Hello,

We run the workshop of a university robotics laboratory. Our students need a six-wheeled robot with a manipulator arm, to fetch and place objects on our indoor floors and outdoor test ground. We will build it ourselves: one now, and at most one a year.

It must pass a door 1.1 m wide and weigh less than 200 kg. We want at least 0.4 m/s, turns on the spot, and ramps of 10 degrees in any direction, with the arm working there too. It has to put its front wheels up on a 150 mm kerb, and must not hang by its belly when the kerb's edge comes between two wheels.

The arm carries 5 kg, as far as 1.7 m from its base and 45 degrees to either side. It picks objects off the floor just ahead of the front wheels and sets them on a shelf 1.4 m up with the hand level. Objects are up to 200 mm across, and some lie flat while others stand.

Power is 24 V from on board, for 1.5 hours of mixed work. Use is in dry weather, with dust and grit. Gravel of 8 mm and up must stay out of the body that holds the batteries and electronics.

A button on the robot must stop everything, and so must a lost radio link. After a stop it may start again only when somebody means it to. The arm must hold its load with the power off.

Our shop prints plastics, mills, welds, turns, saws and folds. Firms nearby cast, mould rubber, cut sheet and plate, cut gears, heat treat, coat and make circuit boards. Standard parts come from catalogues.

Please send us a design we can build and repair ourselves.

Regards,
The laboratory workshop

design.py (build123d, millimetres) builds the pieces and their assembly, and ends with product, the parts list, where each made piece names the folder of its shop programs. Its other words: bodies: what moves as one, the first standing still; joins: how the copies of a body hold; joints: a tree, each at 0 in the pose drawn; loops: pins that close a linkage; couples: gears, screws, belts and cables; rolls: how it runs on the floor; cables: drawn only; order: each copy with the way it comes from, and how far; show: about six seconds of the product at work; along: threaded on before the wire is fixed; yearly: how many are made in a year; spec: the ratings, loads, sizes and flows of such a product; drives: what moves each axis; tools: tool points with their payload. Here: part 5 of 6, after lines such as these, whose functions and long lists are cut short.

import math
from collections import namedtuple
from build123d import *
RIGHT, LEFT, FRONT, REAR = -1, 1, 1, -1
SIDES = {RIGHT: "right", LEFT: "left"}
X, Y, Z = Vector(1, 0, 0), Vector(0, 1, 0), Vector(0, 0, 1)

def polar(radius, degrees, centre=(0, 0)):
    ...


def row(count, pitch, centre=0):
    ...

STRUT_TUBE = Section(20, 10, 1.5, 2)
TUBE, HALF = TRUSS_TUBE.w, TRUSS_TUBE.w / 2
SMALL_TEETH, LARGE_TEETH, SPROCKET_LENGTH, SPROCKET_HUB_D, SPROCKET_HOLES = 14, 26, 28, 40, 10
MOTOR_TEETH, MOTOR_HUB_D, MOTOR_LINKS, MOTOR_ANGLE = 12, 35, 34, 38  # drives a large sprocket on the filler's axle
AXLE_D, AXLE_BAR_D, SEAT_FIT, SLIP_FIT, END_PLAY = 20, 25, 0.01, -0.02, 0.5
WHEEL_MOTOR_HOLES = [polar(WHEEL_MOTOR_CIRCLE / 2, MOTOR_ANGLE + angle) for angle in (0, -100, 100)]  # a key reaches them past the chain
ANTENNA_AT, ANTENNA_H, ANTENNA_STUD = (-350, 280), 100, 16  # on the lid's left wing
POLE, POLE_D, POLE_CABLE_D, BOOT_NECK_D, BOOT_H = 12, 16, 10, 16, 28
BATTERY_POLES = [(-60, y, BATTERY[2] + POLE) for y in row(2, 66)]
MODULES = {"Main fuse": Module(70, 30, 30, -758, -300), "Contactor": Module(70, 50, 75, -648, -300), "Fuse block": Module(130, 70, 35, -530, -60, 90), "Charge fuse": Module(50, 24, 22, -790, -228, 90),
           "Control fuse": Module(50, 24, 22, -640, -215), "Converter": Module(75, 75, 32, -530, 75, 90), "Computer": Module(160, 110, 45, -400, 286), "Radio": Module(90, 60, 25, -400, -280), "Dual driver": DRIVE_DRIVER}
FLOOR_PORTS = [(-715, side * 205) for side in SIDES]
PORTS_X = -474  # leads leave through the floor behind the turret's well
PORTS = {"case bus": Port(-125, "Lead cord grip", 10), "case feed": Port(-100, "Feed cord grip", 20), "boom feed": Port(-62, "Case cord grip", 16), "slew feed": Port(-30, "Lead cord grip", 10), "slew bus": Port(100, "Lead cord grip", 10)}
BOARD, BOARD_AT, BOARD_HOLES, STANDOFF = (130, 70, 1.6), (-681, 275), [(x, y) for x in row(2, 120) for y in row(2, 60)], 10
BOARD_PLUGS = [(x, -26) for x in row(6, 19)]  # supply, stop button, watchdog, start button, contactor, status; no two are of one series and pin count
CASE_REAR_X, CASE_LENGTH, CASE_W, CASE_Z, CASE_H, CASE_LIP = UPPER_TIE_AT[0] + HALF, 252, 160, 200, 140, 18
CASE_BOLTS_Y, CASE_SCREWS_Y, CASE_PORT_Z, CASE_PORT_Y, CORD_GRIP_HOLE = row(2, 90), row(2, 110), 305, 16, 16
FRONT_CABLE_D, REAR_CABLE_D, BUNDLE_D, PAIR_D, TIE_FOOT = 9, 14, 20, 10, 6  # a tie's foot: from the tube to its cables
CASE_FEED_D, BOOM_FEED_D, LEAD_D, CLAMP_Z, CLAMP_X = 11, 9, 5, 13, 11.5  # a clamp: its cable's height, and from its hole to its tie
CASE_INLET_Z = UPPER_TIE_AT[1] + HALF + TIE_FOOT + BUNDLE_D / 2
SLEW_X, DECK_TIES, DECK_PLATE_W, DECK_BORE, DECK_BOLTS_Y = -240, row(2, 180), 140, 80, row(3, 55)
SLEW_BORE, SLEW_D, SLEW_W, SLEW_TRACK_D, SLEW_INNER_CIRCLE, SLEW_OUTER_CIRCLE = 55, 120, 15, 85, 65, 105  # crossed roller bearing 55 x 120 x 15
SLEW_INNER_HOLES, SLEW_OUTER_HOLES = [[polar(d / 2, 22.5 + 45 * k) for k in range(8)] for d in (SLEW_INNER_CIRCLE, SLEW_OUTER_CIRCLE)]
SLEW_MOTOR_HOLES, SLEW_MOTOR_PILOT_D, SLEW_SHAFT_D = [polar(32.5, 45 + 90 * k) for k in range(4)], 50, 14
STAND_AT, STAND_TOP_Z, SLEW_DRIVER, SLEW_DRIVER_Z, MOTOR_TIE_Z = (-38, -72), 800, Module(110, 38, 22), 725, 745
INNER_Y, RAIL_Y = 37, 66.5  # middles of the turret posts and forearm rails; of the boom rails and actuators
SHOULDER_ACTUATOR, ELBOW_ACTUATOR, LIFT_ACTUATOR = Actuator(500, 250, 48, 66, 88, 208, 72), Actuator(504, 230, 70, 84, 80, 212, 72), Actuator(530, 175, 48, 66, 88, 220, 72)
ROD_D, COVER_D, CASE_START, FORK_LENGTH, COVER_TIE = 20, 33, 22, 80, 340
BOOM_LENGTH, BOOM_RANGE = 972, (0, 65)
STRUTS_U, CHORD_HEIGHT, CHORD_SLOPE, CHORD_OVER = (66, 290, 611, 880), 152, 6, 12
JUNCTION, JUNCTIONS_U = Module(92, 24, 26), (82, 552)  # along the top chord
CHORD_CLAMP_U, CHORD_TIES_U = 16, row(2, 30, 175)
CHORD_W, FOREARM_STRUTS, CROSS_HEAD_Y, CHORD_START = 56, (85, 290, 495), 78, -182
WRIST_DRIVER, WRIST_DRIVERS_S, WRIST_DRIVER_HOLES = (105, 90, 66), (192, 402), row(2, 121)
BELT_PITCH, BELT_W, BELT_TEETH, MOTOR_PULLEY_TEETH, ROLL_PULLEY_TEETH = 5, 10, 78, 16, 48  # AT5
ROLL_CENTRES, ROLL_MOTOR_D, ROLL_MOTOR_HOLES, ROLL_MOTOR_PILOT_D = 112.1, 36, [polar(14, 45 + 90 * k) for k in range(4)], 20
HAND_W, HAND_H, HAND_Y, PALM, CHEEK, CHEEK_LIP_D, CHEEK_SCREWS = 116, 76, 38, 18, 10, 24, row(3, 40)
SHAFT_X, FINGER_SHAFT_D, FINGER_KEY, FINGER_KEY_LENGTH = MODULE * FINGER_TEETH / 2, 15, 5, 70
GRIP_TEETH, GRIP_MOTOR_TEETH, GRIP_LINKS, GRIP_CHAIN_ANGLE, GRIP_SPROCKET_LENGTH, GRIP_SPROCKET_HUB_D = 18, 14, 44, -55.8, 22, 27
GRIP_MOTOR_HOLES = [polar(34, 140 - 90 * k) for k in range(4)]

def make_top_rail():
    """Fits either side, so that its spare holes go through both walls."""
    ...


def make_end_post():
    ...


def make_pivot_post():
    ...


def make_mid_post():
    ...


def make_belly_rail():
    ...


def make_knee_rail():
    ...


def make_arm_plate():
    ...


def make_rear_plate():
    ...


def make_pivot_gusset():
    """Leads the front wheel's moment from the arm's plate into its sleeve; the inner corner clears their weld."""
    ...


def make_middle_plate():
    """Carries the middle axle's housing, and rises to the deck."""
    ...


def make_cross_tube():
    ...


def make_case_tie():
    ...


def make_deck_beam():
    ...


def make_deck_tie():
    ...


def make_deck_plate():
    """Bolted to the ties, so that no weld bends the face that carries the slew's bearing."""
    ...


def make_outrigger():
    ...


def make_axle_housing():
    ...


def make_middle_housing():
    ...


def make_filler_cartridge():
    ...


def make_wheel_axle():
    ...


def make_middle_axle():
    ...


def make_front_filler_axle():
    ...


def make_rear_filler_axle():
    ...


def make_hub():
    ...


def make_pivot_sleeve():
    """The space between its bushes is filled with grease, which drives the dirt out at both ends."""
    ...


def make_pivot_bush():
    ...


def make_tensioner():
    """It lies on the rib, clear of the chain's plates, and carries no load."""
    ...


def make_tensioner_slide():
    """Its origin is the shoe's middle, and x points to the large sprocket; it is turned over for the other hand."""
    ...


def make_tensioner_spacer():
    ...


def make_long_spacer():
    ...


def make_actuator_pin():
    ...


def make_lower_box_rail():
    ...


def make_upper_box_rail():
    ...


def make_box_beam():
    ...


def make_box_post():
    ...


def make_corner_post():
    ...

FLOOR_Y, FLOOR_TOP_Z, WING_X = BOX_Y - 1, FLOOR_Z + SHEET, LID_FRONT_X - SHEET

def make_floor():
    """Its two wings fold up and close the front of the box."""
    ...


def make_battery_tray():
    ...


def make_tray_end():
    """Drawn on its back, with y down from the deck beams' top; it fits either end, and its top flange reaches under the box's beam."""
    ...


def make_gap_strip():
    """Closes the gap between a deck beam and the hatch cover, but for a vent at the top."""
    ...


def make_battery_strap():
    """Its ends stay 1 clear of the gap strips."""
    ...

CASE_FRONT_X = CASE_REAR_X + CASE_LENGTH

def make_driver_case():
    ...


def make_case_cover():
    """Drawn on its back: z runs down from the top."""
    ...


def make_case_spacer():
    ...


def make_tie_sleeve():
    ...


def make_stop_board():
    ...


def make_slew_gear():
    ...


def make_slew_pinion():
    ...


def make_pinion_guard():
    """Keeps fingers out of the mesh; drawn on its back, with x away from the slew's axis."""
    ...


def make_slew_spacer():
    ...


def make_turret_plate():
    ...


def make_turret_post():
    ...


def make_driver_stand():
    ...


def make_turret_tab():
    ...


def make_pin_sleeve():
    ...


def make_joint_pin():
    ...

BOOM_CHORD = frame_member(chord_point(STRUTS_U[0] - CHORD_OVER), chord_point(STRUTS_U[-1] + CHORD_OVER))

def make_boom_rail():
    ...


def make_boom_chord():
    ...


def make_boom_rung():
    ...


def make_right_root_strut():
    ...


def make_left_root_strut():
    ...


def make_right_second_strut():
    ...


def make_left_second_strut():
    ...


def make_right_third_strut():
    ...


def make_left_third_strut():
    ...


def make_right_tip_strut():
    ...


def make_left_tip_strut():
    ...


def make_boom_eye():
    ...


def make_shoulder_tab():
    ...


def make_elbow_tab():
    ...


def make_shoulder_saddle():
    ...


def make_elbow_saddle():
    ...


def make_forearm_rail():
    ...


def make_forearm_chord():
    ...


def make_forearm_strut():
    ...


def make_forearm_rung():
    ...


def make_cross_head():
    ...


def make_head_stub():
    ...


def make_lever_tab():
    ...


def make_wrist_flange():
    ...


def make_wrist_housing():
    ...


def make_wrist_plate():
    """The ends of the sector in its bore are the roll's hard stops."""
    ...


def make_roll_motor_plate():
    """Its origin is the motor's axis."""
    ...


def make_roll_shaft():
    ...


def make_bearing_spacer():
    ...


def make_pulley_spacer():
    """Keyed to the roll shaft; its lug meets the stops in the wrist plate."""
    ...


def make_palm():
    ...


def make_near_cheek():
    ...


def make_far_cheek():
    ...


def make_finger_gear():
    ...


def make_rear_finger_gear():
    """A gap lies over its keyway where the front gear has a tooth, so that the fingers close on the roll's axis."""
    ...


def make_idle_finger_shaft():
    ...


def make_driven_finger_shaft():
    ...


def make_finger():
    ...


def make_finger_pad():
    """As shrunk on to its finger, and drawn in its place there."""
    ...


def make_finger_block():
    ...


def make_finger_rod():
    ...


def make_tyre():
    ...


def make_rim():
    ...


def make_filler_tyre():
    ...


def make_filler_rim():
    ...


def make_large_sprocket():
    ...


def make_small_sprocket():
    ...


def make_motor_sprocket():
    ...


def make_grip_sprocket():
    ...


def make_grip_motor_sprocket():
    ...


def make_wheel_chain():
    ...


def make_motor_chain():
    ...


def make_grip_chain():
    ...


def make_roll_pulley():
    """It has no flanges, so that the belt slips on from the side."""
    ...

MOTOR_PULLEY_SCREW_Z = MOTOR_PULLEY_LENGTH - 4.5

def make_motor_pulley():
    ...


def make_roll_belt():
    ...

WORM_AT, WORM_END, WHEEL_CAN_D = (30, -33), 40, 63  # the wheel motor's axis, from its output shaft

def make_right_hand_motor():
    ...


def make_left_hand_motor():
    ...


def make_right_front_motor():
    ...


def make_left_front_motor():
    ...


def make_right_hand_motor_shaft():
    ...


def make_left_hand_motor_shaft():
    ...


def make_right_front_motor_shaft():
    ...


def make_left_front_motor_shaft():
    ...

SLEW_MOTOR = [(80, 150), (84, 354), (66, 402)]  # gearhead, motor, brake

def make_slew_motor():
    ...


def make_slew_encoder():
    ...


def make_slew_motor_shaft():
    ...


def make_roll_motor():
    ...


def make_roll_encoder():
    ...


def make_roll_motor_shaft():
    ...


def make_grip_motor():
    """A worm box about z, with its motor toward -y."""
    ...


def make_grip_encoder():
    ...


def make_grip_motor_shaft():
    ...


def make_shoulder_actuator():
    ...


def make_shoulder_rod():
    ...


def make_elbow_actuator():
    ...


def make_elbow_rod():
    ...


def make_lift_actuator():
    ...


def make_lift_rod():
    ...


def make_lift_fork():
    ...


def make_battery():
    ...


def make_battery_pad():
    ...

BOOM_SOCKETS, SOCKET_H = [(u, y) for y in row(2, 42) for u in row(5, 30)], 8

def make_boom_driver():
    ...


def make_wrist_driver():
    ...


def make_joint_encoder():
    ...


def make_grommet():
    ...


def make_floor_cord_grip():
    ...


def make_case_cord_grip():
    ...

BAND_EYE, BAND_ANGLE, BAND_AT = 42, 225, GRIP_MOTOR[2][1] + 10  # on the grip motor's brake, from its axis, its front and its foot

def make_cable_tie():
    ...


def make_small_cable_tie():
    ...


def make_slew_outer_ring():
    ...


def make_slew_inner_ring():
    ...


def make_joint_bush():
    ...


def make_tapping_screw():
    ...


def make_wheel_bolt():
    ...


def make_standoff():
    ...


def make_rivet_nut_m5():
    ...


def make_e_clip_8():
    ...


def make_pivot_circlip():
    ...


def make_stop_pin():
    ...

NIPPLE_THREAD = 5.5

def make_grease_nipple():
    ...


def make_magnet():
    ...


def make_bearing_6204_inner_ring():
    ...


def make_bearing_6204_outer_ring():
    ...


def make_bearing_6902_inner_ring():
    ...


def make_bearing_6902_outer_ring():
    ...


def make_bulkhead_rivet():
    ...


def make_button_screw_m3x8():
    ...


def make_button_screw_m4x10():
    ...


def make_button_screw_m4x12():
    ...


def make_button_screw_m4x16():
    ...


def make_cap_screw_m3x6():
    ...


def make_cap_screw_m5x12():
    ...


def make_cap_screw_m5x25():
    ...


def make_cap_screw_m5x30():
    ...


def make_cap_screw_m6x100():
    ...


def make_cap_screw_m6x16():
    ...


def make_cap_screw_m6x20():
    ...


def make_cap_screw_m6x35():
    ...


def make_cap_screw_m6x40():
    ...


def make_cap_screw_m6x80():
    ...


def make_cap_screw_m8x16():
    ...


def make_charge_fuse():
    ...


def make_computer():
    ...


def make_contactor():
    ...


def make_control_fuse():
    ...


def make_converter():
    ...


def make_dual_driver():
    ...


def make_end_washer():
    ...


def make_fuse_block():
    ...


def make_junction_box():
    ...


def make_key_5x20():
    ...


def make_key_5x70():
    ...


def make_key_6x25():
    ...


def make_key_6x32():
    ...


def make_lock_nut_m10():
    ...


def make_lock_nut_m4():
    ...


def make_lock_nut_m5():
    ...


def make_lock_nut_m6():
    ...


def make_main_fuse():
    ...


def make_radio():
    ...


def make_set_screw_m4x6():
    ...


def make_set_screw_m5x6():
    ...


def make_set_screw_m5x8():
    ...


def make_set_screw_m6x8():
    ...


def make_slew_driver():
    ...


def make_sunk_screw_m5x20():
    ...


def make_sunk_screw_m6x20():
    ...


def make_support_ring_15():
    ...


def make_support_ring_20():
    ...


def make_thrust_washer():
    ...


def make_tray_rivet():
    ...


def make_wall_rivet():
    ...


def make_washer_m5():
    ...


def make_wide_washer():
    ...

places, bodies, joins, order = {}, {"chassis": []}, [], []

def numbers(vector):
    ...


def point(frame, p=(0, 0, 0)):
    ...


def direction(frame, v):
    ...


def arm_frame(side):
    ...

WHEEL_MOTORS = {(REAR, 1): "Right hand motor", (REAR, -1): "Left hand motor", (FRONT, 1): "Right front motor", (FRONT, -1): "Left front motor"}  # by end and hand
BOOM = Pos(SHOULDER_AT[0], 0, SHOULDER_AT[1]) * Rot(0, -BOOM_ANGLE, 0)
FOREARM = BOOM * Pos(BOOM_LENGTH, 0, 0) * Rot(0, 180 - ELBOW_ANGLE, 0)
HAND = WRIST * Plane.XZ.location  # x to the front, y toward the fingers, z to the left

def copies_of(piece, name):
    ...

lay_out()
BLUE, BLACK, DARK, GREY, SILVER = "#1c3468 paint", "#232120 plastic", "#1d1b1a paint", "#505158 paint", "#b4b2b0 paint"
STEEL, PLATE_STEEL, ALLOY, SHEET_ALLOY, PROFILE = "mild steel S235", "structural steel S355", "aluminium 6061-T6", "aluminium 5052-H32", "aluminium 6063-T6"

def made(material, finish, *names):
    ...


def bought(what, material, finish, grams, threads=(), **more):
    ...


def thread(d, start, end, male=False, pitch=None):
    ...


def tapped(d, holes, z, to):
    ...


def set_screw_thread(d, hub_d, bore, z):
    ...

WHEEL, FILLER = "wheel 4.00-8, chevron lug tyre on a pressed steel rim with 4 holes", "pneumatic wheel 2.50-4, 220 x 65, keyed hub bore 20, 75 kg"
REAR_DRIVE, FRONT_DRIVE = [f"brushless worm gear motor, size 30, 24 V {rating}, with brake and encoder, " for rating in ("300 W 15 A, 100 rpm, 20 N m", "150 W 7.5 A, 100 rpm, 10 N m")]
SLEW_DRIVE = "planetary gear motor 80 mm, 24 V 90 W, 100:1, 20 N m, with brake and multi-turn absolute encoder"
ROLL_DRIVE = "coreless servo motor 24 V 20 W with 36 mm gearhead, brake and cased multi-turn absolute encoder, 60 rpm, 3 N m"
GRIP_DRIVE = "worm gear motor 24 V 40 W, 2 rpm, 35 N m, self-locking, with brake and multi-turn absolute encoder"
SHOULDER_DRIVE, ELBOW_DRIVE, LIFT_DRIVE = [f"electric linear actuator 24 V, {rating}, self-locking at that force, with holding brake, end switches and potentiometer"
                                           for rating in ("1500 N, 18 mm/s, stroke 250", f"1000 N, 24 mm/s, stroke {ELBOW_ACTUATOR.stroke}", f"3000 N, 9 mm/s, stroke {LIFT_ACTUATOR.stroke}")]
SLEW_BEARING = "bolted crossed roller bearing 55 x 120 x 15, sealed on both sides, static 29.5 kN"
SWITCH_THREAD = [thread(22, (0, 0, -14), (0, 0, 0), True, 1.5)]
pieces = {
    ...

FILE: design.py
    **made(PROFILE, "aluminium", "Rear angle", "Front angle", "Left trim", "Right trim", "Rear trim"),
    **made(PROFILE, BLUE, "Lid side tube", "Lid cross tube"),
    **made("FR4", "green", "Stop board"),
    "Tyre": bought(WHEEL, "rubber", "#3b302a rubber", 2400),
    "Rim": bought(WHEEL, STEEL, SILVER, 1500),
    "Filler tyre": bought(FILLER, "rubber", "#3b302a rubber", 650),
    "Filler rim": bought(FILLER, STEEL, "grey paint", 720),
    "Large sprocket": bought("sprocket 08B-1, 26 teeth, hub 40 long on both sides, bore 20, two keyways 6", "steel C45", "grey steel", 550),
    "Filler sprocket": bought("sprocket 08B-1, 26 teeth, bore 20, keyway 6", "steel C45", "grey steel", 520),
    "Double sprocket": bought("double sprocket for two single chains 08B-1, 14 teeth, bore 20, keyway 6", "steel C45", "grey steel", 320),
    "Small sprocket": bought("sprocket 08B-1, 14 teeth, bore 20, keyway 6", "steel C45", "grey steel", 245),
    "Motor sprocket": bought("sprocket 08B-1, 12 teeth, bore 20, keyway 6", "steel C45", "grey steel", 170, set_screw_thread(6, MOTOR_HUB_D, AXLE_D, SPROCKET_LENGTH * 0.65)),
    **{name: bought(f"sprocket 06B-1, {teeth} teeth, bore 15, keyway 5", "steel C45", "grey steel", grams, set_screw_thread(5, GRIP_SPROCKET_HUB_D, FINGER_SHAFT_D, GRIP_SPROCKET_LENGTH * 0.65))
       for name, teeth, grams in (("Grip sprocket", GRIP_TEETH, 135), ("Grip motor sprocket", GRIP_MOTOR_TEETH, 95))},
    "Wheel chain": bought("roller chain 08B-1, simplex, 58 pitches", "steel", "#54463c steel", 515),
    "Motor chain": bought("roller chain 08B-1, simplex, 34 pitches", "steel", "#54463c steel", 300),
    "Grip chain": bought("roller chain 06B-1, simplex, 44 pitches", "steel", "grey steel", 170),
    "Roll pulley": bought("timing pulley AT5, 48 teeth, no flanges, bore 20, keyway 6", "aluminium", DARK, 150),
    "Motor pulley": bought("timing pulley AT5, 16 teeth, two flanges, bore 8", "aluminium", DARK, 20, [thread(4, (9.1, 0, MOTOR_PULLEY_SCREW_Z), (4, 0, MOTOR_PULLEY_SCREW_Z))]),
    "Roll belt": bought(f"timing belt AT5, {BELT_W} wide, endless, {BELT_TEETH * BELT_PITCH} long, {BELT_TEETH} teeth", "polyurethane rubber", "black rubber", 13, flexible=True),

    **{name + part: bought((FRONT_DRIVE if end == FRONT else REAR_DRIVE) + SIDES[-hand] + " hand", *data) for (end, hand), name in WHEEL_MOTORS.items() for part, data in (
        ("", ("aluminium and steel", "#55504c paint", 2150 if end == FRONT else 2800, tapped(6, [(x, hand * y) for x, y in WHEEL_MOTOR_HOLES], 0, -12))), (" shaft", ("steel", "steel", 200)))},
    "Slew motor": bought(SLEW_DRIVE, "aluminium and steel", SILVER, 7000, tapped(6, SLEW_MOTOR_HOLES, 0, 12)),
    "Slew motor shaft": bought(SLEW_DRIVE, "steel", "steel", 90),
    "Slew encoder": bought(SLEW_DRIVE, "plastic", BLACK, 40),
    "Roll motor": bought(ROLL_DRIVE, "steel", "steel", 510, tapped(3, ROLL_MOTOR_HOLES, 0, 6)),
    "Roll motor shaft": bought(ROLL_DRIVE, "steel", "steel", 18),
    "Roll encoder": bought(ROLL_DRIVE, "plastic", "dark grey plastic", 40),
    "Grip motor": bought(GRIP_DRIVE, "aluminium and steel", SILVER, 2000, [t for side in SIDES for t in tapped(5, GRIP_MOTOR_HOLES, side * HAND_Y, side * (HAND_Y - 12))]),
    "Grip motor shaft": bought(GRIP_DRIVE, "steel", "steel", 250),
    "Grip encoder": bought(GRIP_DRIVE, "plastic", BLACK, 30),
    "Shoulder actuator": bought(SHOULDER_DRIVE, "aluminium and plastic", BLACK, 1150),
    "Shoulder rod": bought(SHOULDER_DRIVE, "stainless steel", "chrome", 380),
    "Elbow actuator": bought(ELBOW_DRIVE, "aluminium and plastic", BLACK, 1150),
    "Elbow rod": bought(ELBOW_DRIVE, "stainless steel", "chrome", 380),
    "Lift actuator": bought(LIFT_DRIVE, "aluminium and plastic", BLACK, 1250),
    "Lift rod": bought(LIFT_DRIVE, "stainless steel", "chrome", 330),
    "Lift fork": bought(LIFT_DRIVE, "steel", "blackened steel", 260),
    "Battery": bought("sealed lead-acid battery 12 V 35 Ah", "lead and ABS", "dark grey plastic", 10500),
    "Main fuse": bought("bolt-down fuse 125 A 32 V in its holder", "plastic", BLACK, 70),
    "Charge fuse": bought("blade fuse 15 A 32 V in its holder", "plastic", BLACK, 25),
    "Control fuse": bought("blade fuse 7.5 A 32 V in its holder", "plastic", BLACK, 25),
    "Contactor": bought("dc contactor 24 V 150 A, coil 0.4 A, with an NC mirror contact", "plastic", BLACK, 430),
    "Fuse block": bought("block for bolt-down fuses, 4 ways with return bar, 32 V 200 A", "plastic", BLACK, 260),
    "Converter": bought("dc-dc converter 24 V to 12 V 60 W", "aluminium", "aluminium", 250),
    "Computer": bought("fanless computer 12 V 20 W with CAN bus and isolated 24 V inputs", "aluminium", DARK, 750),
    "Radio": bought("radio modem 2.4 GHz 12 V 2 W with watchdog output", "plastic", "grey plastic", 120),
    "Antenna": bought("screw-mount stub antenna 2.4 GHz 2 dBi, M10 stud, with 1.5 m of coax and an SMA plug", "ABS and brass", BLACK, 45, [thread(10, (0, 0, -ANTENNA_STUD), (0, 0, 0), True)]),
    "Dual driver": bought("dual driver for brushed and brushless motors, 24 V 2 x 30 A, with set current limits, CAN bus and brake outputs", "aluminium", DARK, 190),
    "Slew driver": bought("motor driver 24 V 10 A with CAN bus and brake output", "plastic", "#ddd2cc plastic", 110),
    "Boom driver": bought("four-channel motor driver 24 V 4 x 10 A with CAN bus and brake outputs", "aluminium", DARK, 480),
    "Wrist driver": bought("positioning controller 24 V 5 A with CAN bus and brake output", "aluminium", DARK, 230),
    "Junction box": bought("terminal junction box, 6 ways, 32 V 32 A, with two blade fuse holders", "plastic", "white plastic", 45),
    "Joint encoder": bought("magnetic absolute encoder 12 bit, 5 V, contactless", "plastic", BLACK, 20),
    "Stop button": bought("latching mushroom stop switch for a 22 mm hole, round body, 2 NC, 24 V 3 A", "PA6", "red plastic", 56, SWITCH_THREAD),
    "Start button": bought("flush push button for a 22 mm hole, round body, 1 NO, 24 V 3 A", "PA6", "green plastic", 35, SWITCH_THREAD),
    "Isolator": bought("battery isolator switch 24 V 150 A, 22 mm hole", "PA6", "red plastic", 110, SWITCH_THREAD),
    "Charge socket": bought("polarised two-pole panel socket with cap for a 22 mm hole, 32 V 16 A", "PA6", BLACK, 35, SWITCH_THREAD),
    "Switch nut": bought("panel nut M22 x 1.5", "PA6", "grey plastic", 4, [thread(22, (0, 0, 0), (0, 0, 6), pitch=1.5)]),
    "Grommet": bought("rubber grommet for a 25 mm hole, 25 x 20, 1.5 mm panel", "rubber", "black rubber", 2),
    "Floor cord grip": bought("rubber sleeve grommet that grips a 14 mm cable, 25 mm hole", "rubber", "black rubber", 4),
    "Case cord grip": bought("rubber sleeve grommet that grips a 9 mm cable, 16 mm hole", "rubber", "black rubber", 2),
    "Feed cord grip": bought("rubber sleeve grommet that grips an 11 mm cable, 20 mm hole", "rubber", "black rubber", 3),
    "Lead cord grip": bought("rubber sleeve grommet that grips a 5 mm cable, 10 mm hole", "rubber", "black rubber", 1),
    "Lid plug": bought("blind rubber cup grommet for a 25 mm hole, 18 deep, 1.5 mm panel", "rubber", "black rubber", 4),
    "Pole boot": bought("straight rubber boot for a 16 mm battery pole and a 10 mm cable", "rubber", "black rubber", 5),
    "Feed clamp": bought("nylon tie 4.8 wide on a saddle with a 4.5 hole, for a 9 mm cable", "PA6", BLACK, 1.5),
    "Lead clamp": bought("nylon tie 4.8 wide on a saddle with a 4.5 hole, for a 5 mm cable", "PA6", BLACK, 1.5),
    "Motor band": bought("nylon strap 4.8 wide with a stand-off eye, round 52 mm, for a 5 mm cable", "PA6", BLACK, 1.6),
    "Chord tie": bought("nylon tie 4.8 x 160", "PA6", BLACK, 0.8, flexible=True),
    "Forearm tie": bought("nylon tie 4.8 x 120, red", "PA6", "#a3261e plastic", 0.7, flexible=True),
    "Actuator tie": bought("nylon tie 4.8 x 160, red", "PA6", "#a3261e plastic", 0.8, flexible=True),
    "Motor tie": bought("nylon tie 4.8 x 300, natural", "PA6", "white plastic", 1.8, flexible=True),
    "Cable tie": bought("nylon tie 4.8 wide on an adhesive base 19 x 19, for a 20 mm bundle", "PA6", BLACK, 1.5),
    "Small cable tie": bought("nylon tie 4.8 wide on an adhesive base 19 x 19, for a 10 mm bundle", "PA6", BLACK, 1.2),
    "Slew outer ring": bought(SLEW_BEARING, "bearing steel", "ground steel", 631),
    "Slew inner ring": bought(SLEW_BEARING, "bearing steel", "ground steel", 369, tapped(5, SLEW_INNER_HOLES, SLEW_W, 0)),
    "Joint bush": bought("oil-soaked collar bush ISO 2795, 16 / 22 / 28, 16 long", "sintered bronze SINT-A50, oil-soaked", "bronze", 24),
    **{f"Bearing {size} {ring} ring": {"bought": f"BEARING {size}"} for size in (6204, 6902) for ring in ("inner", "outer")},  # sealed: 6204-2RS and 6902-2RS
    "Support ring 20": bought("support washer DIN 988 S 20 x 28 x 2", "spring steel", "steel", 4.7),
    "Support ring 15": bought("spacer washer 15 x 19 x 2", "steel", "steel", 1.7),
    "Thrust washer": bought("support washer DIN 988 S 55 x 68 x 3", "spring steel", "steel", 29),
    "Grease nipple": bought("grease nipple DIN 71412 A M6", "steel", "zinc steel", 2.5, [thread(6, (0, 0, -NIPPLE_THREAD), (0, 0, 0), True)]),
    "Finger pad": bought("adhesive-lined EPDM heat-shrink end cap 16 / 8, 50 long, wall 1.5", "EPDM rubber", "black rubber", 3),
    "Magnet": bought("encoder magnet 6 x 3, diametrically magnetised", "neodymium N35", "nickel", 0.6),
    "End washer": bought("large washer DIN 440 M8, 9 x 28 x 3", "steel", "zinc steel", 13),
    "Wide washer": bought("large washer ISO 7093 M6, 6.4 x 18 x 1.6", "steel", "zinc steel", 2.8),
    "Pivot circlip": bought("shaft circlip DIN 471 55 x 2, groove 52 x 2.15", "spring steel", "blackened spring steel", 11, flexible=True),
    **{f"Key {width}x{length}": bought(f"parallel key DIN6885 {'B' if length == FINGER_KEY_LENGTH else 'A'} {width} x {width} x {length}, steel C45", "steel C45", "steel", round(width * width * length / 130, 1))
       for width, length in ((6, 25), (6, 28), (6, 32), (6, 36), (5, 20), (5, 70))},
    **{name: bought(f"dome head pop rivet ISO 15977, {size}, grip {grip}", "aluminium AlMg3.5", "aluminium", grams, set=True) for name, size, grip, grams in (
        ("Wall rivet", "4.8 x 8", "2.5 to 4", 1.1), ("Tray rivet", "4.8 x 8", "2.5 to 4", 1.1), ("Trim rivet", "3.2 x 8", "3.5 to 5", 0.5), ("Lid rivet", "3.2 x 6", "1.5 to 3.5", 0.4), ("Bulkhead rivet", "3.2 x 6", "1.5 to 3", 0.4),
        ("Liner rivet", "3.2 x 5", "1 to 2.5", 0.4), ("Post rivet", "4 x 10", "5 to 6.5", 0.8))},
    "Rivet nut M5": bought("plain-shank rivet nut M5 for thin tube, steel", "steel", "zinc steel", 2, [thread(5, (0, 0, -2.5), (0, 0, -9))], set=True),
    "Standoff": bought("brass board pillar M3 x 10, tapped through", "brass", "brass", 1.7, [thread(3, (0, 0, 0), (0, 0, STANDOFF))]),
    "Battery pad": {"bought": "FOOT 20x3"}, "Stop pin": {"bought": "ISO2338 10x24"}, "E-clip 8": {"bought": "DIN6799 8"}, "Wheel bolt": {"bought": "ISO4017 M10x25"}, "Tapping screw": {"bought": "TAPPING 4.2x9.5"},
    **{name: {"bought": f"{standard} {name.split()[-1]}"} for name in places
       for kind, standard in (("Cap screw", "ISO4762"), ("Button screw", "ISO7380"), ("Sunk screw", "ISO10642"), ("Set screw", "ISO4026"), ("Lock nut", "ISO10511"), ("Washer", "ISO7089")) if name.startswith(kind)},
}


# ================================================================ Cables
BLACK_LEAD, RED_LEAD, WHITE_LEAD = "black rubber", "#a3261e plastic", "#d9d4cc plastic"
HOUSED = {**MODULES, "Slew driver": SLEW_DRIVER}
WORLD = Location()


def socket(name, copy, p, out):
    """Where a cable leaves a copy; p and out are in that piece's coordinates."""
    frame = places[name][copy - 1]
    return next(body for body, copies in bodies.items() if f"{name}-{copy}" in copies), point(frame, p), direction(frame, out)


def terminal(name, k, copy=1):
    module = HOUSED[name]
    return socket(name, copy, (row(6, module.length * 0.11)[k], 0, module.height), Z)


def pole(battery, k):
    return socket("Battery", battery, BATTERY_POLES[k], Z)


def board_plug(k, pin=0):
    return socket("Stop board", 1, (BOARD_PLUGS[k][0] + pin, BOARD_PLUGS[k][1], BOARD[2]), Z)


def switch_stud(name, k):
    return socket(name, 1, (0, row(2, 10)[k], -55), -Z)


def gland(copy, end, y=0):
    return socket("Junction box", copy, (end * JUNCTION.length / 2, y, 13), X * end)


def boom_socket(k):
    return socket("Boom driver", 1, (*BOOM_SOCKETS[k], -SOCKET_H), -Z)


def wrist_plug(copy, side, s):
    return socket("Wrist driver", copy, (s, -side * (WRIST_DRIVER[1] / 2 + 7), WRIST_DRIVER[2] / 2), Y * -side)


def via(body, frame, *points):
    """Points that a cable is tied to; three more numbers give its direction there."""
    return [(body, point(frame, p[:3]), direction(frame, p[3:]) if p[3:] else None) for p in points]


def cable(d, finish, start, ties, end):
    stops = [start, *ties, (end[0], end[1], -end[2])]
    ways = [way or (stops[k + 1][1] - here).normalized() + (here - stops[k - 1][1]).normalized() for k, (_, here, way) in enumerate(stops)]
    return {"d": d, "finish": finish, "through": [[body, numbers(here), numbers(way.normalized())] for (body, here, _), way in zip(stops, ways)]}


def jumper(d, finish, start, end, z, rise=(0, 0)):
    """A lead that arches from one upright terminal to another; rise: how far it runs straight up from each."""
    a, b = start[1] + Z * rise[0], end[1] + Z * rise[1]
    across = Vector(b.X - a.X, b.Y - a.Y, 0)
    bend = min(across.length / 2, z - max(a.Z, b.Z))
    tops = [a + across.normalized() * bend, b - across.normalized() * bend] if across.length > 3 * bend else [(a + b) / 2]
    return cable(d, finish, start, [(start[0], a, Z)] * bool(rise[0]) + [(start[0], Vector(top.X, top.Y, z), across) for top in tops] + [(start[0], b, -Z)] * bool(rise[1]), end)


def chassis(*points):
    return via("chassis", WORLD, *points)


def turret(*points):
    return via("turret", WORLD, *points)


def boom(*points):
    return via("boom", BOOM, *points)


def forearm(*points):
    return via("forearm", FOREARM, *points)


def through_the_floor(name):
    return chassis(*[(PORTS_X, PORTS[name].y, FLOOR_TOP_Z + z, 0, 0, -1) for z in (14, -14)])


def over_and_down(name, k):
    """From a way of the fuse block to its port."""
    start, port = terminal("Fuse block", k)[1], Vector(PORTS_X, PORTS[name].y, 0)
    across = Vector(port.X - start.X, port.Y - start.Y, 0)
    return [("chassis", start + across / 2 + Z * across.length / 2, across), ("chassis", start + across, -Z)] + through_the_floor(name)[1:]


def return_bar(y):
    module = MODULES["Fuse block"]
    return socket("Fuse block", 1, (row(6, module.length * 0.11)[5], y, module.height - 6), Z)


def clamped(name, copy, way=1):
    """Through a clamp, from its hole toward its tie, or back."""
    return [socket(name, copy, (CLAMP_X + way * x, 0, CLAMP_Z), X * way) for x in (-8, 8)]


def up_the_slew_bore(x, y):
    return chassis((-335, y - 45, 350 - x), (SLEW_X + x, y, 420, 0, 0, 1)) + turret((SLEW_X + x, y, 520, 0, 0, 1))


def inlet(y, z):
    """Through the tie and the grommet at the rear of the driver case, going forward."""
    return chassis(*[(CASE_REAR_X + x, y, CASE_INLET_Z + z, 1, 0, 0) for x in (-30, 6)])


def lane(y, w, *stations):
    """Through the ties inside the boom; y and w count from the middle of the bundle."""
    way = math.copysign(1, stations[-1] - stations[0])
    return boom(*[(u, y, STRUT_TUBE.h / 2 + TIE_FOOT + BUNDLE_D / 2 + w, way, 0, 0) for u in stations])


def backward(ties):
    return [(body, here, -way) for body, here, way in ties[::-1]]


BOOT_RISE = BOOT_H - POLE + 2
PAIR_W = STRUT_TUBE.h / 2 + TIE_FOOT + PAIR_D / 2


def over_the_elbow(y):
    """From the boom's last tie round the outside of the pin to the forearm's first, so that opening the elbow slackens it."""
    return (boom((STRUTS_U[3], y, PAIR_W, 1, 0, 0), (BOOM_LENGTH, y, 30, 1, 0, 0))
            + forearm((0, y, 30, 1, 0, 0), (FOREARM_STRUTS[0], y, PAIR_W, 1, 0, 0)))


def motor_lead(side, end):
    hand = -side * end
    return socket(WHEEL_MOTORS[end, hand], 1, (-78, hand * WORM_AT[0], WORM_AT[1] - WHEEL_CAN_D / 2), -Z)


def side_cables(side):
    k, (x, y) = (side + 1) // 2, FLOOR_PORTS[(side + 1) // 2]
    across = chassis((-598, -290, 552), (-672, -235, 548)) if side == RIGHT else chassis((-565, -190, 556), (-582, 110, 562), (-665, 198, 552))
    port = chassis(*[(CASE_FRONT_X + x, side * CASE_PORT_Y, CASE_PORT_Z, 1, 0, 0) for x in (-12, 20)])
    loop = via(f"{SIDES[side]} arm", arm_frame(side), (275 + 12 * k, side * 25, 268 - 27 * k), (265 + 12 * k, side * 50, 205 - 10 * k))  # slack for the whole lift
    return [
        cable(REAR_CABLE_D, BLACK_LEAD, terminal("Dual driver", 5 * k, 3), across + chassis(
            (x, y, 470, 0, 0, -1), (x + 8, y, 346), (-650, side * 195, 212), (-515, side * 50, 200, 1, 0, 0), (-280, side * 50, 205, 1, 0, 0)), motor_lead(side, REAR)),
        cable(FRONT_CABLE_D, BLACK_LEAD, terminal("Dual driver", 1 + 3 * k, 2), port + loop, motor_lead(side, FRONT)),
        cable(6, BLACK_LEAD, terminal("Dual driver", 1 + 3 * k, 1), backward(inlet(side * 4.2, -3.6))
              + chassis((-260, side * 70, 296), (-470, side * 90, 335)), socket("Lift actuator", k + 1, (0, 33, 55), Y)),
        cable(6, BLACK_LEAD, boom_socket(6 - 5 * k), boom((672, side * 11, 18, -1, side * -0.4, 0)) + lane(side * 3.1, -6, 618, 280) + boom((170, side * 8, 14), (80, side * 16, 20), (26, side * 15, 0))
              + turret((-176, side * 13, 640), (-186, side * 13, 545, 0, 0, -1), (-164, side * 13, 523, 1, 0, 0), (-142, side * 13, 545, 0, 0, 1))
              + via(f"{SIDES[side]} shoulder case", places["Shoulder actuator"][k], (64, side * 28, 55, 0, -side, 0)),
              socket("Shoulder actuator", k + 1, (33, 0, 55), X)),
        cable(6, BLACK_LEAD, boom_socket(5 - 5 * k), lane(side * 6, 3.5, 618, 280) + boom((205, side * 40, 62, 0, side * 0.6, 1), (262, side * RAIL_Y, 100, 1, 0, 0.2)),
              socket("Elbow actuator", k + 1, (-ELBOW_ACTUATOR.offset, 0, CASE_START), -Z)),
    ]


# Rails. All leads are thin-wall vehicle cable, ISO 6722.
#   24 V battery, 125 A at most: two 12 V 35 Ah batteries, 125 A main fuse, 150 A isolator and contactor, single leads of 25 mm2 (10 across, 170 A).
#     The minus goes to the fuse block's return bar, and from there to the converter and the charging socket.
#   24 V charging, 10 A: socket on the rear wall, 15 A fuse, to the main fuse's outlet, so that it charges with the isolator off. Single leads of 2.5 mm2.
#   24 V drives, 45 A with all wheels at rated torque: contactor, fuse block, and a two-core cable from each way:
#     rear driver, 45 A peak: 50 A fuse, 2 x 10 mm2 (15 across, 70 A). Driver case, 40 A peak: 40 A fuse, 2 x 6 mm2 (11 across, 50 A).
#     Boom, 25 A peak: 30 A fuse, 2 x 4 mm2 (9 across, 35 A). Slew driver, 6 A: 10 A fuse, 2 x 1 mm2.
#     The second junction box fuses the boom driver with 20 A (2 x 2.5 mm2, 8 across) and the wrist with 7.5 A (2 x 0.75 mm2).
#   24 V control, 3.5 A: from the contactor's inlet through a 7.5 A fuse to the converter, and from its inlet on to the stop board (0.5 A, 1 A fuse).
#   12 V, 5 A: converter; computer 1.7 A, radio 0.2 A. Two-core cables.
#   5 V: each driver feeds its own encoders. Those of slew, roll and grip count their turns without power, so no axis needs homing.
# Loads. A motor's cable holds its leads, and those of its brake, encoder, end switches and potentiometer. Each brake hangs on its driver's brake output.
#   Rear wheel motors, 15 A each, limited to 22.5 A: Dual driver-3 in the box, 14 mm sleeved cables (3 x 4 mm2) through the floor.
#   Front wheel motors, 7.5 A each, limited to 15 A: Dual driver-2, 9 mm cables (3 x 1.5 mm2) through the front of the case.
#   Lift actuators, 5 A each: Dual driver-1, 6 mm cables through the rear of the case.
#   Slew motor, 6 A, and its encoder: Slew driver, a 6 mm and a 4 mm cable.
#   Shoulder and elbow actuators, 5 A each, and both joint encoders: Boom driver, 6 mm and 3 mm cables inside the truss.
#   Grip motor, 3 A: Wrist driver-1. Roll motor, 2 A: Wrist driver-2. 5 mm cables.
#   White cables carry signals: the CAN bus from the computer to the drivers, the joint encoders and the watchdog. One cable takes supply and bus on to Wrist driver-2.
#   A coax of 3 mm joins the radio to its antenna on the lid.
# Slack. Each lead that crosses the shoulder or the wrist's roll hangs in a loop that is held only at its ends. Its length, and the farthest that these ends get apart:
#   boom's feed, from the clamp on the left post to that on the chord, 320 and 265. Boom's bus, from the right post to the first tie, 415 and 360.
#   Shoulder actuators, from the first tie to the socket, 600 and 380. Gripper, from the clamp on the forearm to the band on its motor, 305 and 145.
#   The slew motor's cables stay 30 or more from the lid's edge.
# Stop. The button's first contact, the watchdog's relay and a self-holding relay lie in series with the contactor's coil; the brakes close when the rail drops.
#   Only the start button sets that relay again, and only while the contactor's mirror contact shows it open.
#   The button's second contact and the board's status plug go to the computer, which then disables every driver and clears its commands.
cables = [
    jumper(POLE_CABLE_D, BLACK_LEAD, pole(1, 1), pole(2, 0), 495, (BOOT_RISE, BOOT_RISE)),
    jumper(POLE_CABLE_D, RED_LEAD, pole(1, 0), terminal("Main fuse", 0), 535, (BOOT_RISE, 0)),
    cable(10, RED_LEAD, terminal("Main fuse", 5), chassis((-715, -265, 570), (-712, -190, 580)), switch_stud("Isolator", 0)),
    cable(10, RED_LEAD, switch_stud("Isolator", 1), chassis((-685, -185, 605), (-668, -260, 600)), terminal("Contactor", 0)),
    cable(10, RED_LEAD, terminal("Contactor", 5), chassis((-612, -245, 600), (-566, -130, 588)), terminal("Fuse block", 0)),
    jumper(POLE_CABLE_D, BLACK_LEAD, pole(2, 1), terminal("Fuse block", 5), 535, (BOOT_RISE, 0)),
    jumper(3, RED_LEAD, terminal("Main fuse", 3), terminal("Charge fuse", 0), 505),
    cable(3, RED_LEAD, terminal("Charge fuse", 5), chassis((-756, -218, 555)), switch_stud("Charge socket", 0)),
    cable(3, BLACK_LEAD, switch_stud("Charge socket", 1), chassis((-745, -205, 560), (-720, -120, 520), (-590, -35, 520)), return_bar(22)),
    jumper(4, RED_LEAD, terminal("Contactor", 1), terminal("Control fuse", 3), 590),
    cable(4, RED_LEAD, terminal("Control fuse", 5), chassis((-606, -175, 520), (-592, -60, 505), (-560, 35, 528)), terminal("Converter", 0)),
    jumper(4, BLACK_LEAD, terminal("Converter", 2), return_bar(-22), 522),
    jumper(4, RED_LEAD, terminal("Converter", 1), board_plug(0), 520),
    *[cable(3, BLACK_LEAD, board_plug(1, 5 * k - 2.5), chassis((-711 + 4 * k, 235, 590), (-728 + 8 * k, 168 - 8 * k, 600)), switch_stud("Stop button", 1 - k)) for k in range(2)],
    cable(3, WHITE_LEAD, socket("Stop button", 1, (6, 0, -55), -Z), chassis((-700, 150, 606), (-480, 235, 590), (-400, 265, 545)), terminal("Computer", 4)),
    cable(3, WHITE_LEAD, board_plug(2), chassis((-660, 190, 610), (-560, -40, 640), (-470, -235, 600)), terminal("Radio", 0)),
    cable(4, BLACK_LEAD, board_plug(3), chassis((-690, 240, 560)), socket("Start button", 1, (0, 0, -55), -Z)),
    cable(5, BLACK_LEAD, board_plug(4), chassis((-640, 235, 590), (-598, 150, 625, 0, -1, 0), (-598, -170, 625, 0, -1, 0), (-632, -280, 600)), terminal("Contactor", 3)),
    cable(3, WHITE_LEAD, board_plug(5), chassis((-590, 280, 520), (-400, 325, 535, 1, 0, 0)), terminal("Computer", 5)),
    cable(4, RED_LEAD, terminal("Converter", 5), chassis((-520, 140, 540), (-480, 245, 545)), terminal("Computer", 0)),
    cable(3, RED_LEAD, terminal("Converter", 3), chassis((-505, 20, 595), (-480, -215, 595)), terminal("Radio", 1)),
    cable(4, BLACK_LEAD, terminal("Computer", 1), chassis((-462, 245, 600), (-475, 150, 625, 0, -1, 0), (-475, -150, 625, 0, -1, 0), (-440, -260, 570)), terminal("Radio", 2)),
    cable(3, BLACK_LEAD, socket("Antenna", 1, (0, 0, -ANTENNA_STUD), -Z),  # hangs in a loop, so that the lid can be lifted and laid aside
          chassis((-345, 290, 570), (-385, 305, 545), (-430, 290, 630), (-460, 200, 655, 0, -1, 0), (-460, -200, 655, 0, -1, 0), (-400, -275, 590)), terminal("Radio", 4)),
    jumper(15, BLACK_LEAD, terminal("Fuse block", 1), terminal("Dual driver", 3, 3), 615),
    cable(4, WHITE_LEAD, terminal("Computer", 2), chassis((-470, 260, 620), (-505, 130, 655, 0, -1, 0), (-520, -170, 655, 0, -1, 0), (-536, -295, 570)), terminal("Dual driver", 1, 3)),
    cable(CASE_FEED_D, BLACK_LEAD, terminal("Fuse block", 2), over_and_down("case feed", 2) + chassis((-440, -92, 372), (-330, -70, 330)) + inlet(0, 4.4) + chassis((15, -4, 292, 1, 0, 0)), terminal("Dual driver", 2, 2)),
    cable(LEAD_D, WHITE_LEAD, terminal("Dual driver", 2, 3), chassis((-512, -250, 530), (-480, -160, 520)) + through_the_floor("case bus") + chassis((-440, -108, 385), (-320, -50, 318))
          + inlet(7.3, 2.2), terminal("Dual driver", 3, 1)),
    jumper(11, BLACK_LEAD, terminal("Dual driver", 0, 2), terminal("Dual driver", 0, 1), 270),
    jumper(4, WHITE_LEAD, terminal("Dual driver", 5, 1), terminal("Dual driver", 5, 2), 270),
    *side_cables(RIGHT), *side_cables(LEFT),
    cable(BOOM_FEED_D, BLACK_LEAD, terminal("Fuse block", 3), over_and_down("boom feed", 3) + chassis((-430, -55, 368)) + up_the_slew_bore(8, 6) + clamped("Feed clamp", 1)
          + turret((-240, 37, 682)) + boom((-50, 24, 105), (-28, 6, 175)) + clamped("Feed clamp", 2, -1), gland(1, -1)),
    cable(LEAD_D, RED_LEAD, terminal("Fuse block", 4), over_and_down("slew feed", 4) + chassis((-430, -36, 384)) + up_the_slew_bore(-4, -10) + turret((-244, -50, 570), (-258, -122, 630), (-272, -136, 672)), terminal("Slew driver", 0)),
    cable(LEAD_D, WHITE_LEAD, terminal("Computer", 3), chassis((-430, 262, 560), (-470, 190, 545)) + through_the_floor("slew bus") + chassis((-430, 85, 375), (-335, 45, 358), (SLEW_X - 10, 4, 420, 0, 0, 1))
          + turret((SLEW_X - 10, 4, 520, 0, 0, 1), (-252, -50, 600), (-244, -118, 660), (-260, -140, 700)), terminal("Slew driver", 1)),
    cable(6, BLACK_LEAD, terminal("Slew driver", 2), turret((-296, -128, 723), (-314, -120, 728)), socket("Slew motor", 1, (*polar(SLEW_MOTOR[1][0] / 2, -72), 250), polar(1, -72))),
    cable(4, BLACK_LEAD, terminal("Slew driver", 3), turret((-280, -135, 770), (-272, -85, 850), (-285, -66, 888)), socket("Slew encoder", 1, (26, 0, 9), X)),
    cable(5, WHITE_LEAD, terminal("Slew driver", 5), turret((-256, -128, 740), (-240, -96, 640), (-236, -72, 575), (-222, -48, 562)) + clamped("Lead clamp", 1) + turret((-242, -25, 690))
          + boom((0, -14, 62), (60, -10, 60), (120, -4, 44)) + lane(0, 7.3, 280, 618), boom_socket(7)),
    cable(BOOM_FEED_D, BLACK_LEAD, gland(1, 1), via("boom", BOOM * BOOM_CHORD.place, *[(u, 0, HALF + BOOM_FEED_D / 2, 1, 0, 0) for u in CHORD_TIES_U])
          + boom((292, -17, 144), (340, -20, 126), (480, -20, 108)), gland(2, -1)),
    cable(8, RED_LEAD, gland(2, 1, -5), boom((715, -24, 62)), boom_socket(8)),
    cable(3, WHITE_LEAD, socket("Joint encoder", 1, (0, 0, 14), Z), boom((45, 112, 28), (125, 70, 45), (200, 9, 25)) + lane(0, 0, 280, 640), boom_socket(2)),
    cable(3, WHITE_LEAD, socket("Joint encoder", 2, (0, 0, 14), Z), boom((925, 112, 22), (830, 62, 34)), boom_socket(4)),
    cable(5, RED_LEAD, gland(2, 1, 5), boom((780, -24, 66), (835, -8, 26)) + over_the_elbow(-2.4) + forearm((130, -28, 27), (158, -66, 20), (176, -84, -20)), wrist_plug(1, RIGHT, -12)),
    cable(4, WHITE_LEAD, boom_socket(3), boom((778, -12, 26), (835, 3, 18)) + over_the_elbow(2.6) + forearm((130, 28, 27), (158, 66, 20), (176, 84, -20)), wrist_plug(1, LEFT, -12)),
    cable(6, BLACK_LEAD, wrist_plug(1, LEFT, 12), forearm((255, 92, -75), (330, 92, -75)), wrist_plug(2, LEFT, -12)),
    cable(5, BLACK_LEAD, wrist_plug(2, LEFT, 12), forearm((420, 75, -120), (480, 70, -138), (535, 60, -105)), socket("Roll encoder", 1, (4, 18, 46), Y)),
    cable(LEAD_D, RED_LEAD, wrist_plug(1, RIGHT, 12), forearm((235, -80, -20), (270, -54, 34), (330, -34, 58), (385, -12, 82)) + clamped("Lead clamp", 2)
          + forearm((505, 0, 92)) + via("hand", HAND, (80, -52, 0), (90, -24, -18), (104, -52, -34)) + [socket("Motor band", 1, (BAND_EYE, 0, z), Z) for z in (-20, 5)]
          + via("hand", HAND, (112, -184, -44), (130, -203, -44)), socket("Grip encoder", 1, (0, -17, 9), -Y)),
]


if __name__ == "__main__":
    assembly = Compound(children=[
        *copies_of(make_rear_plate(), "Rear plate"),  # Rear plate
        *copies_of(make_top_rail(), "Top rail"),  # Top rail
        *copies_of(make_end_post(), "End post"),  # End post
        *copies_of(make_pivot_post(), "Pivot post"),  # Pivot post
        *copies_of(make_belly_rail(), "Belly rail"),  # Belly rail
        *copies_of(make_knee_rail(), "Knee rail"),  # Knee rail
        *copies_of(make_mid_post(), "Mid post"),  # Mid post
        *copies_of(make_axle_housing(), "Axle housing"),  # Axle housing
        *copies_of(make_middle_plate(), "Middle plate"),  # Middle plate
        *copies_of(make_middle_housing(), "Middle housing"),  # Middle housing
        *copies_of(make_deck_beam(), "Deck beam"),  # Deck beam
        *copies_of(make_cross_tube(), "Cross tube"),  # Cross tube
        *copies_of(make_case_tie(), "Case tie"),  # Case tie
        *copies_of(make_deck_tie(), "Deck tie"),  # Deck tie
        *copies_of(make_deck_plate(), "Deck plate"),  # Deck plate
        *copies_of(make_box_beam(), "Box beam"),  # Box beam
        *copies_of(make_outrigger(), "Outrigger"),  # Outrigger
        *copies_of(make_lower_box_rail(), "Lower box rail"),  # Lower box rail
        *copies_of(make_corner_post(), "Corner post"),  # Corner post
        *copies_of(make_box_post(), "Box post"),  # Box post
        *copies_of(make_upper_box_rail(), "Upper box rail"),  # Upper box rail
        *copies_of(make_rivet_nut_m5(), "Rivet nut M5"),  # Rivet nut M5
        *copies_of(make_arm_plate(), "Arm plate"),  # Arm plate
        *copies_of(make_pivot_sleeve(), "Pivot sleeve"),  # Pivot sleeve
        *copies_of(make_pivot_gusset(), "Pivot gusset"),  # Pivot gusset
        *copies_of(make_pivot_bush(), "Pivot bush"),  # Pivot bush
        *copies_of(make_grease_nipple(), "Grease nipple"),  # Grease nipple
        *copies_of(make_thrust_washer(), "Thrust washer"),  # Thrust washer
        *copies_of(make_pivot_circlip(), "Pivot circlip"),  # Pivot circlip
        *copies_of(make_left_hand_motor(), "Left hand motor"),  # Left hand motor
        *copies_of(make_left_hand_motor_shaft(), "Left hand motor shaft"),  # Left hand motor shaft
        *copies_of(make_wide_washer(), "Wide washer"),  # Wide washer
        *copies_of(make_cap_screw_m6x16(), "Cap screw M6x16"),  # Cap screw M6x16
        *copies_of(make_motor_sprocket(), "Motor sprocket"),  # Motor sprocket
        *copies_of(make_set_screw_m6x8(), "Set screw M6x8"),  # Set screw M6x8
        *copies_of(make_filler_cartridge(), "Filler cartridge"),  # Filler cartridge
        *copies_of(make_cap_screw_m5x12(), "Cap screw M5x12"),  # Cap screw M5x12
        *copies_of(make_rear_filler_axle(), "Rear filler axle"),  # Rear filler axle
        *copies_of(make_bearing_6204_outer_ring(), "Bearing 6204 outer ring"),  # Bearing 6204 outer ring
        *copies_of(make_bearing_6204_inner_ring(), "Bearing 6204 inner ring"),  # Bearing 6204 inner ring
        *copies_of(make_support_ring_20(), "Support ring 20"),  # Support ring 20
        *copies_of(make_key_6x25(), "Key 6x25"),  # Key 6x25
        *copies_of(make_key_6x32(), "Key 6x32"),  # Key 6x32
        *copies_of(make_small_sprocket(), "Small sprocket"),  # Small sprocket
        *copies_of(make_end_washer(), "End washer"),  # End washer
        *copies_of(make_cap_screw_m8x16(), "Cap screw M8x16"),  # Cap screw M8x16
        *copies_of(make_large_sprocket(), "Large sprocket"),  # Large sprocket
        *copies_of(make_motor_chain(), "Motor chain"),  # Motor chain
        *copies_of(make_filler_rim(), "Filler rim"),  # Filler rim
        *copies_of(make_filler_tyre(), "Filler tyre"),  # Filler tyre
        *copies_of(make_wheel_axle(), "Wheel axle"),  # Wheel axle
        *copies_of(make_wheel_chain(), "Wheel chain"),  # Wheel chain
        *copies_of(make_tensioner_spacer(), "Tensioner spacer"),  # Tensioner spacer
        *copies_of(make_tensioner_slide(), "Tensioner slide"),  # Tensioner slide
        *copies_of(make_tensioner(), "Tensioner"),  # Tensioner
        *copies_of(make_cap_screw_m6x80(), "Cap screw M6x80"),  # Cap screw M6x80
        *copies_of(make_lock_nut_m6(), "Lock nut M6"),  # Lock nut M6
        *copies_of(make_middle_axle(), "Middle axle"),  # Middle axle
        *copies_of(make_long_spacer(), "Long spacer"),  # Long spacer
        *copies_of(make_right_front_motor(), "Right front motor"),  # Right front motor
        *copies_of(make_right_front_motor_shaft(), "Right front motor shaft"),  # Right front motor shaft
        *copies_of(make_front_filler_axle(), "Front filler axle"),  # Front filler axle
        *copies_of(make_right_hand_motor(), "Right hand motor"),  # Right hand motor
        *copies_of(make_right_hand_motor_shaft(), "Right hand motor shaft"),  # Right hand motor shaft
        *copies_of(make_left_front_motor(), "Left front motor"),  # Left front motor
        *copies_of(make_left_front_motor_shaft(), "Left front motor shaft"),  # Left front motor shaft
        *copies_of(make_lift_actuator(), "Lift actuator"),  # Lift actuator
        *copies_of(make_lift_rod(), "Lift rod"),  # Lift rod
        *copies_of(make_lift_fork(), "Lift fork"),  # Lift fork
        *copies_of(make_actuator_pin(), "Actuator pin"),  # Actuator pin
        *copies_of(make_e_clip_8(), "E-clip 8"),  # E-clip 8
        *copies_of(make_hub(), "Hub"),  # Hub
        *copies_of(make_wheel_bolt(), "Wheel bolt"),  # Wheel bolt
        *copies_of(make_rim(), "Rim"),  # Rim
        *copies_of(make_tyre(), "Tyre"),  # Tyre
        *copies_of(make_lock_nut_m10(), "Lock nut M10"),  # Lock nut M10
        *copies_of(make_driver_case(), "Driver case"),  # Driver case
        *copies_of(make_dual_driver(), "Dual driver"),  # Dual driver
        *copies_of(make_button_screw_m4x12(), "Button screw M4x12"),  # Button screw M4x12
        *copies_of(make_lock_nut_m4(), "Lock nut M4"),  # Lock nut M4
        *copies_of(make_grommet(), "Grommet"),  # Grommet
        *copies_of(make_case_cord_grip(), "Case cord grip"),  # Case cord grip
        *copies_of(make_case_spacer(), "Case spacer"),  # Case spacer
        *copies_of(make_tie_sleeve(), "Tie sleeve"),  # Tie sleeve
        *copies_of(make_cap_screw_m6x100(), "Cap screw M6x100"),  # Cap screw M6x100

        *copies_of(make_cap_screw_m6x35(), "Cap screw M6x35"),  # Cap screw M6x35
        *copies_of(make_cable_tie(), "Cable tie"),  # Cable tie
        *copies_of(make_case_cover(), "Case cover"),  # Case cover
        *copies_of(make_tapping_screw(), "Tapping screw"),  # Tapping screw
        *copies_of(make_battery_tray(), "Battery tray"),  # Battery tray
        *copies_of(make_tray_end(), "Tray end"),  # Tray end
        *copies_of(make_gap_strip(), "Gap strip"),  # Gap strip
        *copies_of(make_battery_pad(), "Battery pad"),  # Battery pad
        *copies_of(make_tray_rivet(), "Tray rivet"),  # Tray rivet
        *copies_of(make_floor(), "Floor"),  # Floor
        *copies_of(make_floor_cord_grip(), "Floor cord grip"),  # Floor cord grip
        *copies_of(make_wall_rivet(), "Wall rivet"),  # Wall rivet
        *copies_of(make_bulkhead_rivet(), "Bulkhead rivet"),  # Bulkhead rivet
        *copies_of(make_battery(), "Battery"),  # Battery
        *copies_of(make_battery_strap(), "Battery strap"),  # Battery strap
        *copies_of(make_cap_screw_m6x40(), "Cap screw M6x40"),  # Cap screw M6x40
        *copies_of(make_main_fuse(), "Main fuse"),  # Main fuse
        *copies_of(make_contactor(), "Contactor"),  # Contactor
        *copies_of(make_fuse_block(), "Fuse block"),  # Fuse block
        *copies_of(make_charge_fuse(), "Charge fuse"),  # Charge fuse
        *copies_of(make_control_fuse(), "Control fuse"),  # Control fuse
        *copies_of(make_converter(), "Converter"),  # Converter
        *copies_of(make_computer(), "Computer"),  # Computer
        *copies_of(make_radio(), "Radio"),  # Radio
        *copies_of(make_standoff(), "Standoff"),  # Standoff
        *copies_of(make_cap_screw_m3x6(), "Cap screw M3x6"),  # Cap screw M3x6
        *copies_of(make_stop_board(), "Stop board"),  # Stop board
        *copies_of(make_slew_gear(), "Slew gear"),  # Slew gear
        *copies_of(make_stop_pin(), "Stop pin"),  # Stop pin
        *copies_of(make_slew_outer_ring(), "Slew outer ring"),  # Slew outer ring
        *copies_of(make_slew_inner_ring(), "Slew inner ring"),  # Slew inner ring
        *copies_of(make_cap_screw_m5x30(), "Cap screw M5x30"),  # Cap screw M5x30
        *copies_of(make_slew_spacer(), "Slew spacer"),  # Slew spacer
        *copies_of(make_turret_plate(), "Turret plate"),  # Turret plate
        *copies_of(make_turret_post(), "Turret post"),  # Turret post
        *copies_of(make_pin_sleeve(), "Pin sleeve"),  # Pin sleeve
        *copies_of(make_turret_tab(), "Turret tab"),  # Turret tab
        *copies_of(make_driver_stand(), "Driver stand"),  # Driver stand
        *copies_of(make_slew_motor(), "Slew motor"),  # Slew motor
        *copies_of(make_slew_motor_shaft(), "Slew motor shaft"),  # Slew motor shaft
        *copies_of(make_slew_encoder(), "Slew encoder"),  # Slew encoder
        *copies_of(make_cap_screw_m6x20(), "Cap screw M6x20"),  # Cap screw M6x20
        *copies_of(make_slew_pinion(), "Slew pinion"),  # Slew pinion
        *copies_of(make_set_screw_m5x8(), "Set screw M5x8"),  # Set screw M5x8
        *copies_of(make_pinion_guard(), "Pinion guard"),  # Pinion guard
        *copies_of(make_slew_driver(), "Slew driver"),  # Slew driver
        *copies_of(make_cap_screw_m5x25(), "Cap screw M5x25"),  # Cap screw M5x25
        *copies_of(make_shoulder_actuator(), "Shoulder actuator"),  # Shoulder actuator
        *copies_of(make_shoulder_rod(), "Shoulder rod"),  # Shoulder rod
        *copies_of(make_boom_rail(), "Boom rail"),  # Boom rail
        *copies_of(make_boom_rung(), "Boom rung"),  # Boom rung
        *copies_of(make_right_root_strut(), "Right root strut"),  # Right root strut
        *copies_of(make_right_second_strut(), "Right second strut"),  # Right second strut
        *copies_of(make_right_third_strut(), "Right third strut"),  # Right third strut
        *copies_of(make_right_tip_strut(), "Right tip strut"),  # Right tip strut
        *copies_of(make_boom_eye(), "Boom eye"),  # Boom eye
        *copies_of(make_shoulder_saddle(), "Shoulder saddle"),  # Shoulder saddle
        *copies_of(make_shoulder_tab(), "Shoulder tab"),  # Shoulder tab
        *copies_of(make_elbow_saddle(), "Elbow saddle"),  # Elbow saddle
        *copies_of(make_elbow_tab(), "Elbow tab"),  # Elbow tab
        *copies_of(make_left_root_strut(), "Left root strut"),  # Left root strut
        *copies_of(make_left_second_strut(), "Left second strut"),  # Left second strut
        *copies_of(make_left_third_strut(), "Left third strut"),  # Left third strut
        *copies_of(make_left_tip_strut(), "Left tip strut"),  # Left tip strut
        *copies_of(make_boom_chord(), "Boom chord"),  # Boom chord
        *copies_of(make_joint_bush(), "Joint bush"),  # Joint bush
        *copies_of(make_small_cable_tie(), "Small cable tie"),  # Small cable tie
        *copies_of(make_boom_driver(), "Boom driver"),  # Boom driver
        *copies_of(make_junction_box(), "Junction box"),  # Junction box
        *copies_of(make_joint_pin(), "Joint pin"),  # Joint pin
        *copies_of(make_magnet(), "Magnet"),  # Magnet
        *copies_of(make_lock_nut_m5(), "Lock nut M5"),  # Lock nut M5
        *copies_of(make_joint_encoder(), "Joint encoder"),  # Joint encoder
        *copies_of(make_button_screw_m4x10(), "Button screw M4x10"),  # Button screw M4x10
        *copies_of(make_elbow_actuator(), "Elbow actuator"),  # Elbow actuator
        *copies_of(make_elbow_rod(), "Elbow rod"),  # Elbow rod
        *copies_of(make_wrist_flange(), "Wrist flange"),  # Wrist flange
        *copies_of(make_forearm_rail(), "Forearm rail"),  # Forearm rail
        *copies_of(make_forearm_rung(), "Forearm rung"),  # Forearm rung
        *copies_of(make_cross_head(), "Cross head"),  # Cross head
        *copies_of(make_lever_tab(), "Lever tab"),  # Lever tab
        *copies_of(make_head_stub(), "Head stub"),  # Head stub
        *copies_of(make_forearm_chord(), "Forearm chord"),  # Forearm chord
        *copies_of(make_forearm_strut(), "Forearm strut"),  # Forearm strut
        *copies_of(make_wrist_driver(), "Wrist driver"),  # Wrist driver
        *copies_of(make_wrist_housing(), "Wrist housing"),  # Wrist housing
        *copies_of(make_bearing_spacer(), "Bearing spacer"),  # Bearing spacer
        *copies_of(make_wrist_plate(), "Wrist plate"),  # Wrist plate
        *copies_of(make_sunk_screw_m6x20(), "Sunk screw M6x20"),  # Sunk screw M6x20
        *copies_of(make_roll_motor(), "Roll motor"),  # Roll motor
        *copies_of(make_roll_motor_shaft(), "Roll motor shaft"),  # Roll motor shaft
        *copies_of(make_roll_encoder(), "Roll encoder"),  # Roll encoder
        *copies_of(make_roll_motor_plate(), "Roll motor plate"),  # Roll motor plate
        *copies_of(make_button_screw_m3x8(), "Button screw M3x8"),  # Button screw M3x8
        *copies_of(make_washer_m5(), "Washer M5"),  # Washer M5
        *copies_of(make_motor_pulley(), "Motor pulley"),  # Motor pulley
        *copies_of(make_set_screw_m4x6(), "Set screw M4x6"),  # Set screw M4x6
        *copies_of(make_roll_shaft(), "Roll shaft"),  # Roll shaft
        *copies_of(make_roll_pulley(), "Roll pulley"),  # Roll pulley
        *copies_of(make_pulley_spacer(), "Pulley spacer"),  # Pulley spacer
        *copies_of(make_roll_belt(), "Roll belt"),  # Roll belt
        *copies_of(make_palm(), "Palm"),  # Palm
        *copies_of(make_far_cheek(), "Far cheek"),  # Far cheek
        *copies_of(make_bearing_6902_outer_ring(), "Bearing 6902 outer ring"),  # Bearing 6902 outer ring
        *copies_of(make_bearing_6902_inner_ring(), "Bearing 6902 inner ring"),  # Bearing 6902 inner ring
        *copies_of(make_near_cheek(), "Near cheek"),  # Near cheek
        *copies_of(make_sunk_screw_m5x20(), "Sunk screw M5x20"),  # Sunk screw M5x20
        *copies_of(make_driven_finger_shaft(), "Driven finger shaft"),  # Driven finger shaft
        *copies_of(make_key_5x70(), "Key 5x70"),  # Key 5x70
        *copies_of(make_finger_gear(), "Finger gear"),  # Finger gear
        *copies_of(make_set_screw_m5x6(), "Set screw M5x6"),  # Set screw M5x6
        *copies_of(make_finger(), "Finger"),  # Finger
        *copies_of(make_finger_pad(), "Finger pad"),  # Finger pad
        *copies_of(make_finger_block(), "Finger block"),  # Finger block
        *copies_of(make_finger_rod(), "Finger rod"),  # Finger rod
        *copies_of(make_button_screw_m4x16(), "Button screw M4x16"),  # Button screw M4x16
        *copies_of(make_support_ring_15(), "Support ring 15"),  # Support ring 15
        *copies_of(make_idle_finger_shaft(), "Idle finger shaft"),  # Idle finger shaft
        *copies_of(make_rear_finger_gear(), "Rear finger gear"),  # Rear finger gear
        *copies_of(make_grip_motor(), "Grip motor"),  # Grip motor
        *copies_of(make_grip_motor_shaft(), "Grip motor shaft"),  # Grip motor shaft
        *copies_of(make_grip_encoder(), "Grip encoder"),  # Grip encoder
        *copies_of(make_key_5x20(), "Key 5x20"),  # Key 5x20
        *copies_of(make_grip_motor_sprocket(), "Grip motor sprocket"),  # Grip motor sprocket
        *copies_of(make_grip_sprocket(), "Grip sprocket"),  # Grip sprocket
        *copies_of(make_grip_chain(), "Grip chain"),  # Grip chain
